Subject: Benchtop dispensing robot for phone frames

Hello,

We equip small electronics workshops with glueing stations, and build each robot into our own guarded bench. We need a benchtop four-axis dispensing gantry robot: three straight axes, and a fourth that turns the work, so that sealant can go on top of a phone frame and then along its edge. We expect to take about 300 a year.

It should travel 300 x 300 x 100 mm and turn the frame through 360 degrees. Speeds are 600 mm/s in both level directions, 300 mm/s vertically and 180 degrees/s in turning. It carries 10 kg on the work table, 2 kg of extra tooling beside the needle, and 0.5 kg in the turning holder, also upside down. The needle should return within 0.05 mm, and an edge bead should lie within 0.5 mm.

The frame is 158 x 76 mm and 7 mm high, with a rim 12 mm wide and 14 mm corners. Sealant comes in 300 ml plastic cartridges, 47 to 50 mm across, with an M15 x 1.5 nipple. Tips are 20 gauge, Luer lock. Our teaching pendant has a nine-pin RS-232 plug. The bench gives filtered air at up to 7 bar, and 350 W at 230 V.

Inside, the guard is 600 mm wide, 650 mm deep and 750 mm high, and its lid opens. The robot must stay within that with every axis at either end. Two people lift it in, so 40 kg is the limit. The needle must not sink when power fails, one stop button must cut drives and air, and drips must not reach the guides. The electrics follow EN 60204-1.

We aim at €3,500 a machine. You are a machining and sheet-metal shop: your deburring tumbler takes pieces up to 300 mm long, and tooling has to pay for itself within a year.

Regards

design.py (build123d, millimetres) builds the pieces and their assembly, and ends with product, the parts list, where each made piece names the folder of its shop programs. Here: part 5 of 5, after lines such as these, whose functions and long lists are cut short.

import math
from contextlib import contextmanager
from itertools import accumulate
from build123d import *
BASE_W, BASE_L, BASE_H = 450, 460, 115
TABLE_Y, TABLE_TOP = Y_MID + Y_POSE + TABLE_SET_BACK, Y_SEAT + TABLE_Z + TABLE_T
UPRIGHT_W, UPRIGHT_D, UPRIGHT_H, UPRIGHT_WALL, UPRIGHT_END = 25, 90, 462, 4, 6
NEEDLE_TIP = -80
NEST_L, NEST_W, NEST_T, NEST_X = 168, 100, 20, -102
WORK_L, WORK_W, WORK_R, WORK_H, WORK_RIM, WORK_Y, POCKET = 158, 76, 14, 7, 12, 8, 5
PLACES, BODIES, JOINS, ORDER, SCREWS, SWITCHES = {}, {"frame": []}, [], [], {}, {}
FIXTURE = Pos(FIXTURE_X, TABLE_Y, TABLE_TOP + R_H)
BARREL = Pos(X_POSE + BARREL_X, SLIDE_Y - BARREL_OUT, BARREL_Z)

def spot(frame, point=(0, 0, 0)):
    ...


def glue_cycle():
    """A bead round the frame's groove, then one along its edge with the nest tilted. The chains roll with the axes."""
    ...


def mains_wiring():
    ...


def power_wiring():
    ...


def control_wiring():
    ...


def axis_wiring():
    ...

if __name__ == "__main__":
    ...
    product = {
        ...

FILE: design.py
        "tools": [{"on": "Needle-1", "at": spot(BARREL, (0, 0, NEEDLE_TIP)), "payload_kg": 2},
                  {"on": "Table-1", "at": [0, TABLE_Y, TABLE_TOP], "payload_kg": 10},
                  {"on": "Nest-1", "at": spot(FIXTURE, (NEST_X, WORK_Y, 0)), "payload_kg": 0.5}],
        # Mains, 230 V 3.4 A at most: inlet with a slow 5 A fuse - two-pole rocker switch - filter - supply.
        # Earth: inlet, supply, rear panel, console and both decks have a lead each to a stud in the floor; the floor's eight screws bond the frame through bare threads.
        # 24 V, 14.6 A from the supply: 7.6 A through the stop relay to the drivers; 1 A through a 2 A fuse to the motion board, which makes 5 V 0.3 A and 3.3 V 0.1 A.
        # X and Y motors (2.8 A, set to 1.4 A to spare their shafts), R motor (2.8 A) and Z motor (2 A): a 4.2 A driver each, 4 x 0.34 mm2 lead, for R four single cores. Step, direction, disable and the driver's ready contact go by six-core leads.
        # Z brake (0.2 A), valve (0.13 A), fan (0.08 A) and the stop relay's coil (0.04 A): switched outputs of the board. Four home sensors: inputs of the board, three-core leads.
        # The brake is lifted only while the Z driver reports ready, whatever the controller does.
        # Buttons and toggle: inputs of the board. Pendant: its RS-232 port.
        # Stop button: one contact drops the stop relay; the other disables the drivers and drops brake and valve on the board, past the controller, and tells it.
        # The controller reads the drivers' rail, so that it finds a welded contact, and pulls the relay in again only when the start button is pressed.
        # Air, filtered at the shop's line: bulkhead - regulator, set to 2 to 7 bar - valve, which vents at rest - X chain - tee - barrel cap, in 6 mm tube.
        # Leads with several cores are one cable each, without their plugs and the slack for drawing a deck back
        "cables": [*mains_wiring(), *power_wiring(), *control_wiring(), *axis_wiring()],
        "order": ORDER,
        "show": glue_cycle(),
        "carries": [{"on": ["Table-1"], "newtons": 100}, {"on": ["Slide plate-1"], "newtons": 20}, {"on": ["Nest-1"], "newtons": 5}],
        "spec": {"grams": 32000, "size": [BASE_W + 2 * UPRIGHT_W, None, None], "volts": 230, "watts": 350, "loads": [{"in": "Barrel-1", "bar": 7}],
                 "flows": [{"of": "silicone", "bar": 7, "in": spot(BARREL, (0, 0, 50)), "out": spot(BARREL, (0, 0, NEEDLE_TIP + 1)), "bore": 0.6}]},
    }
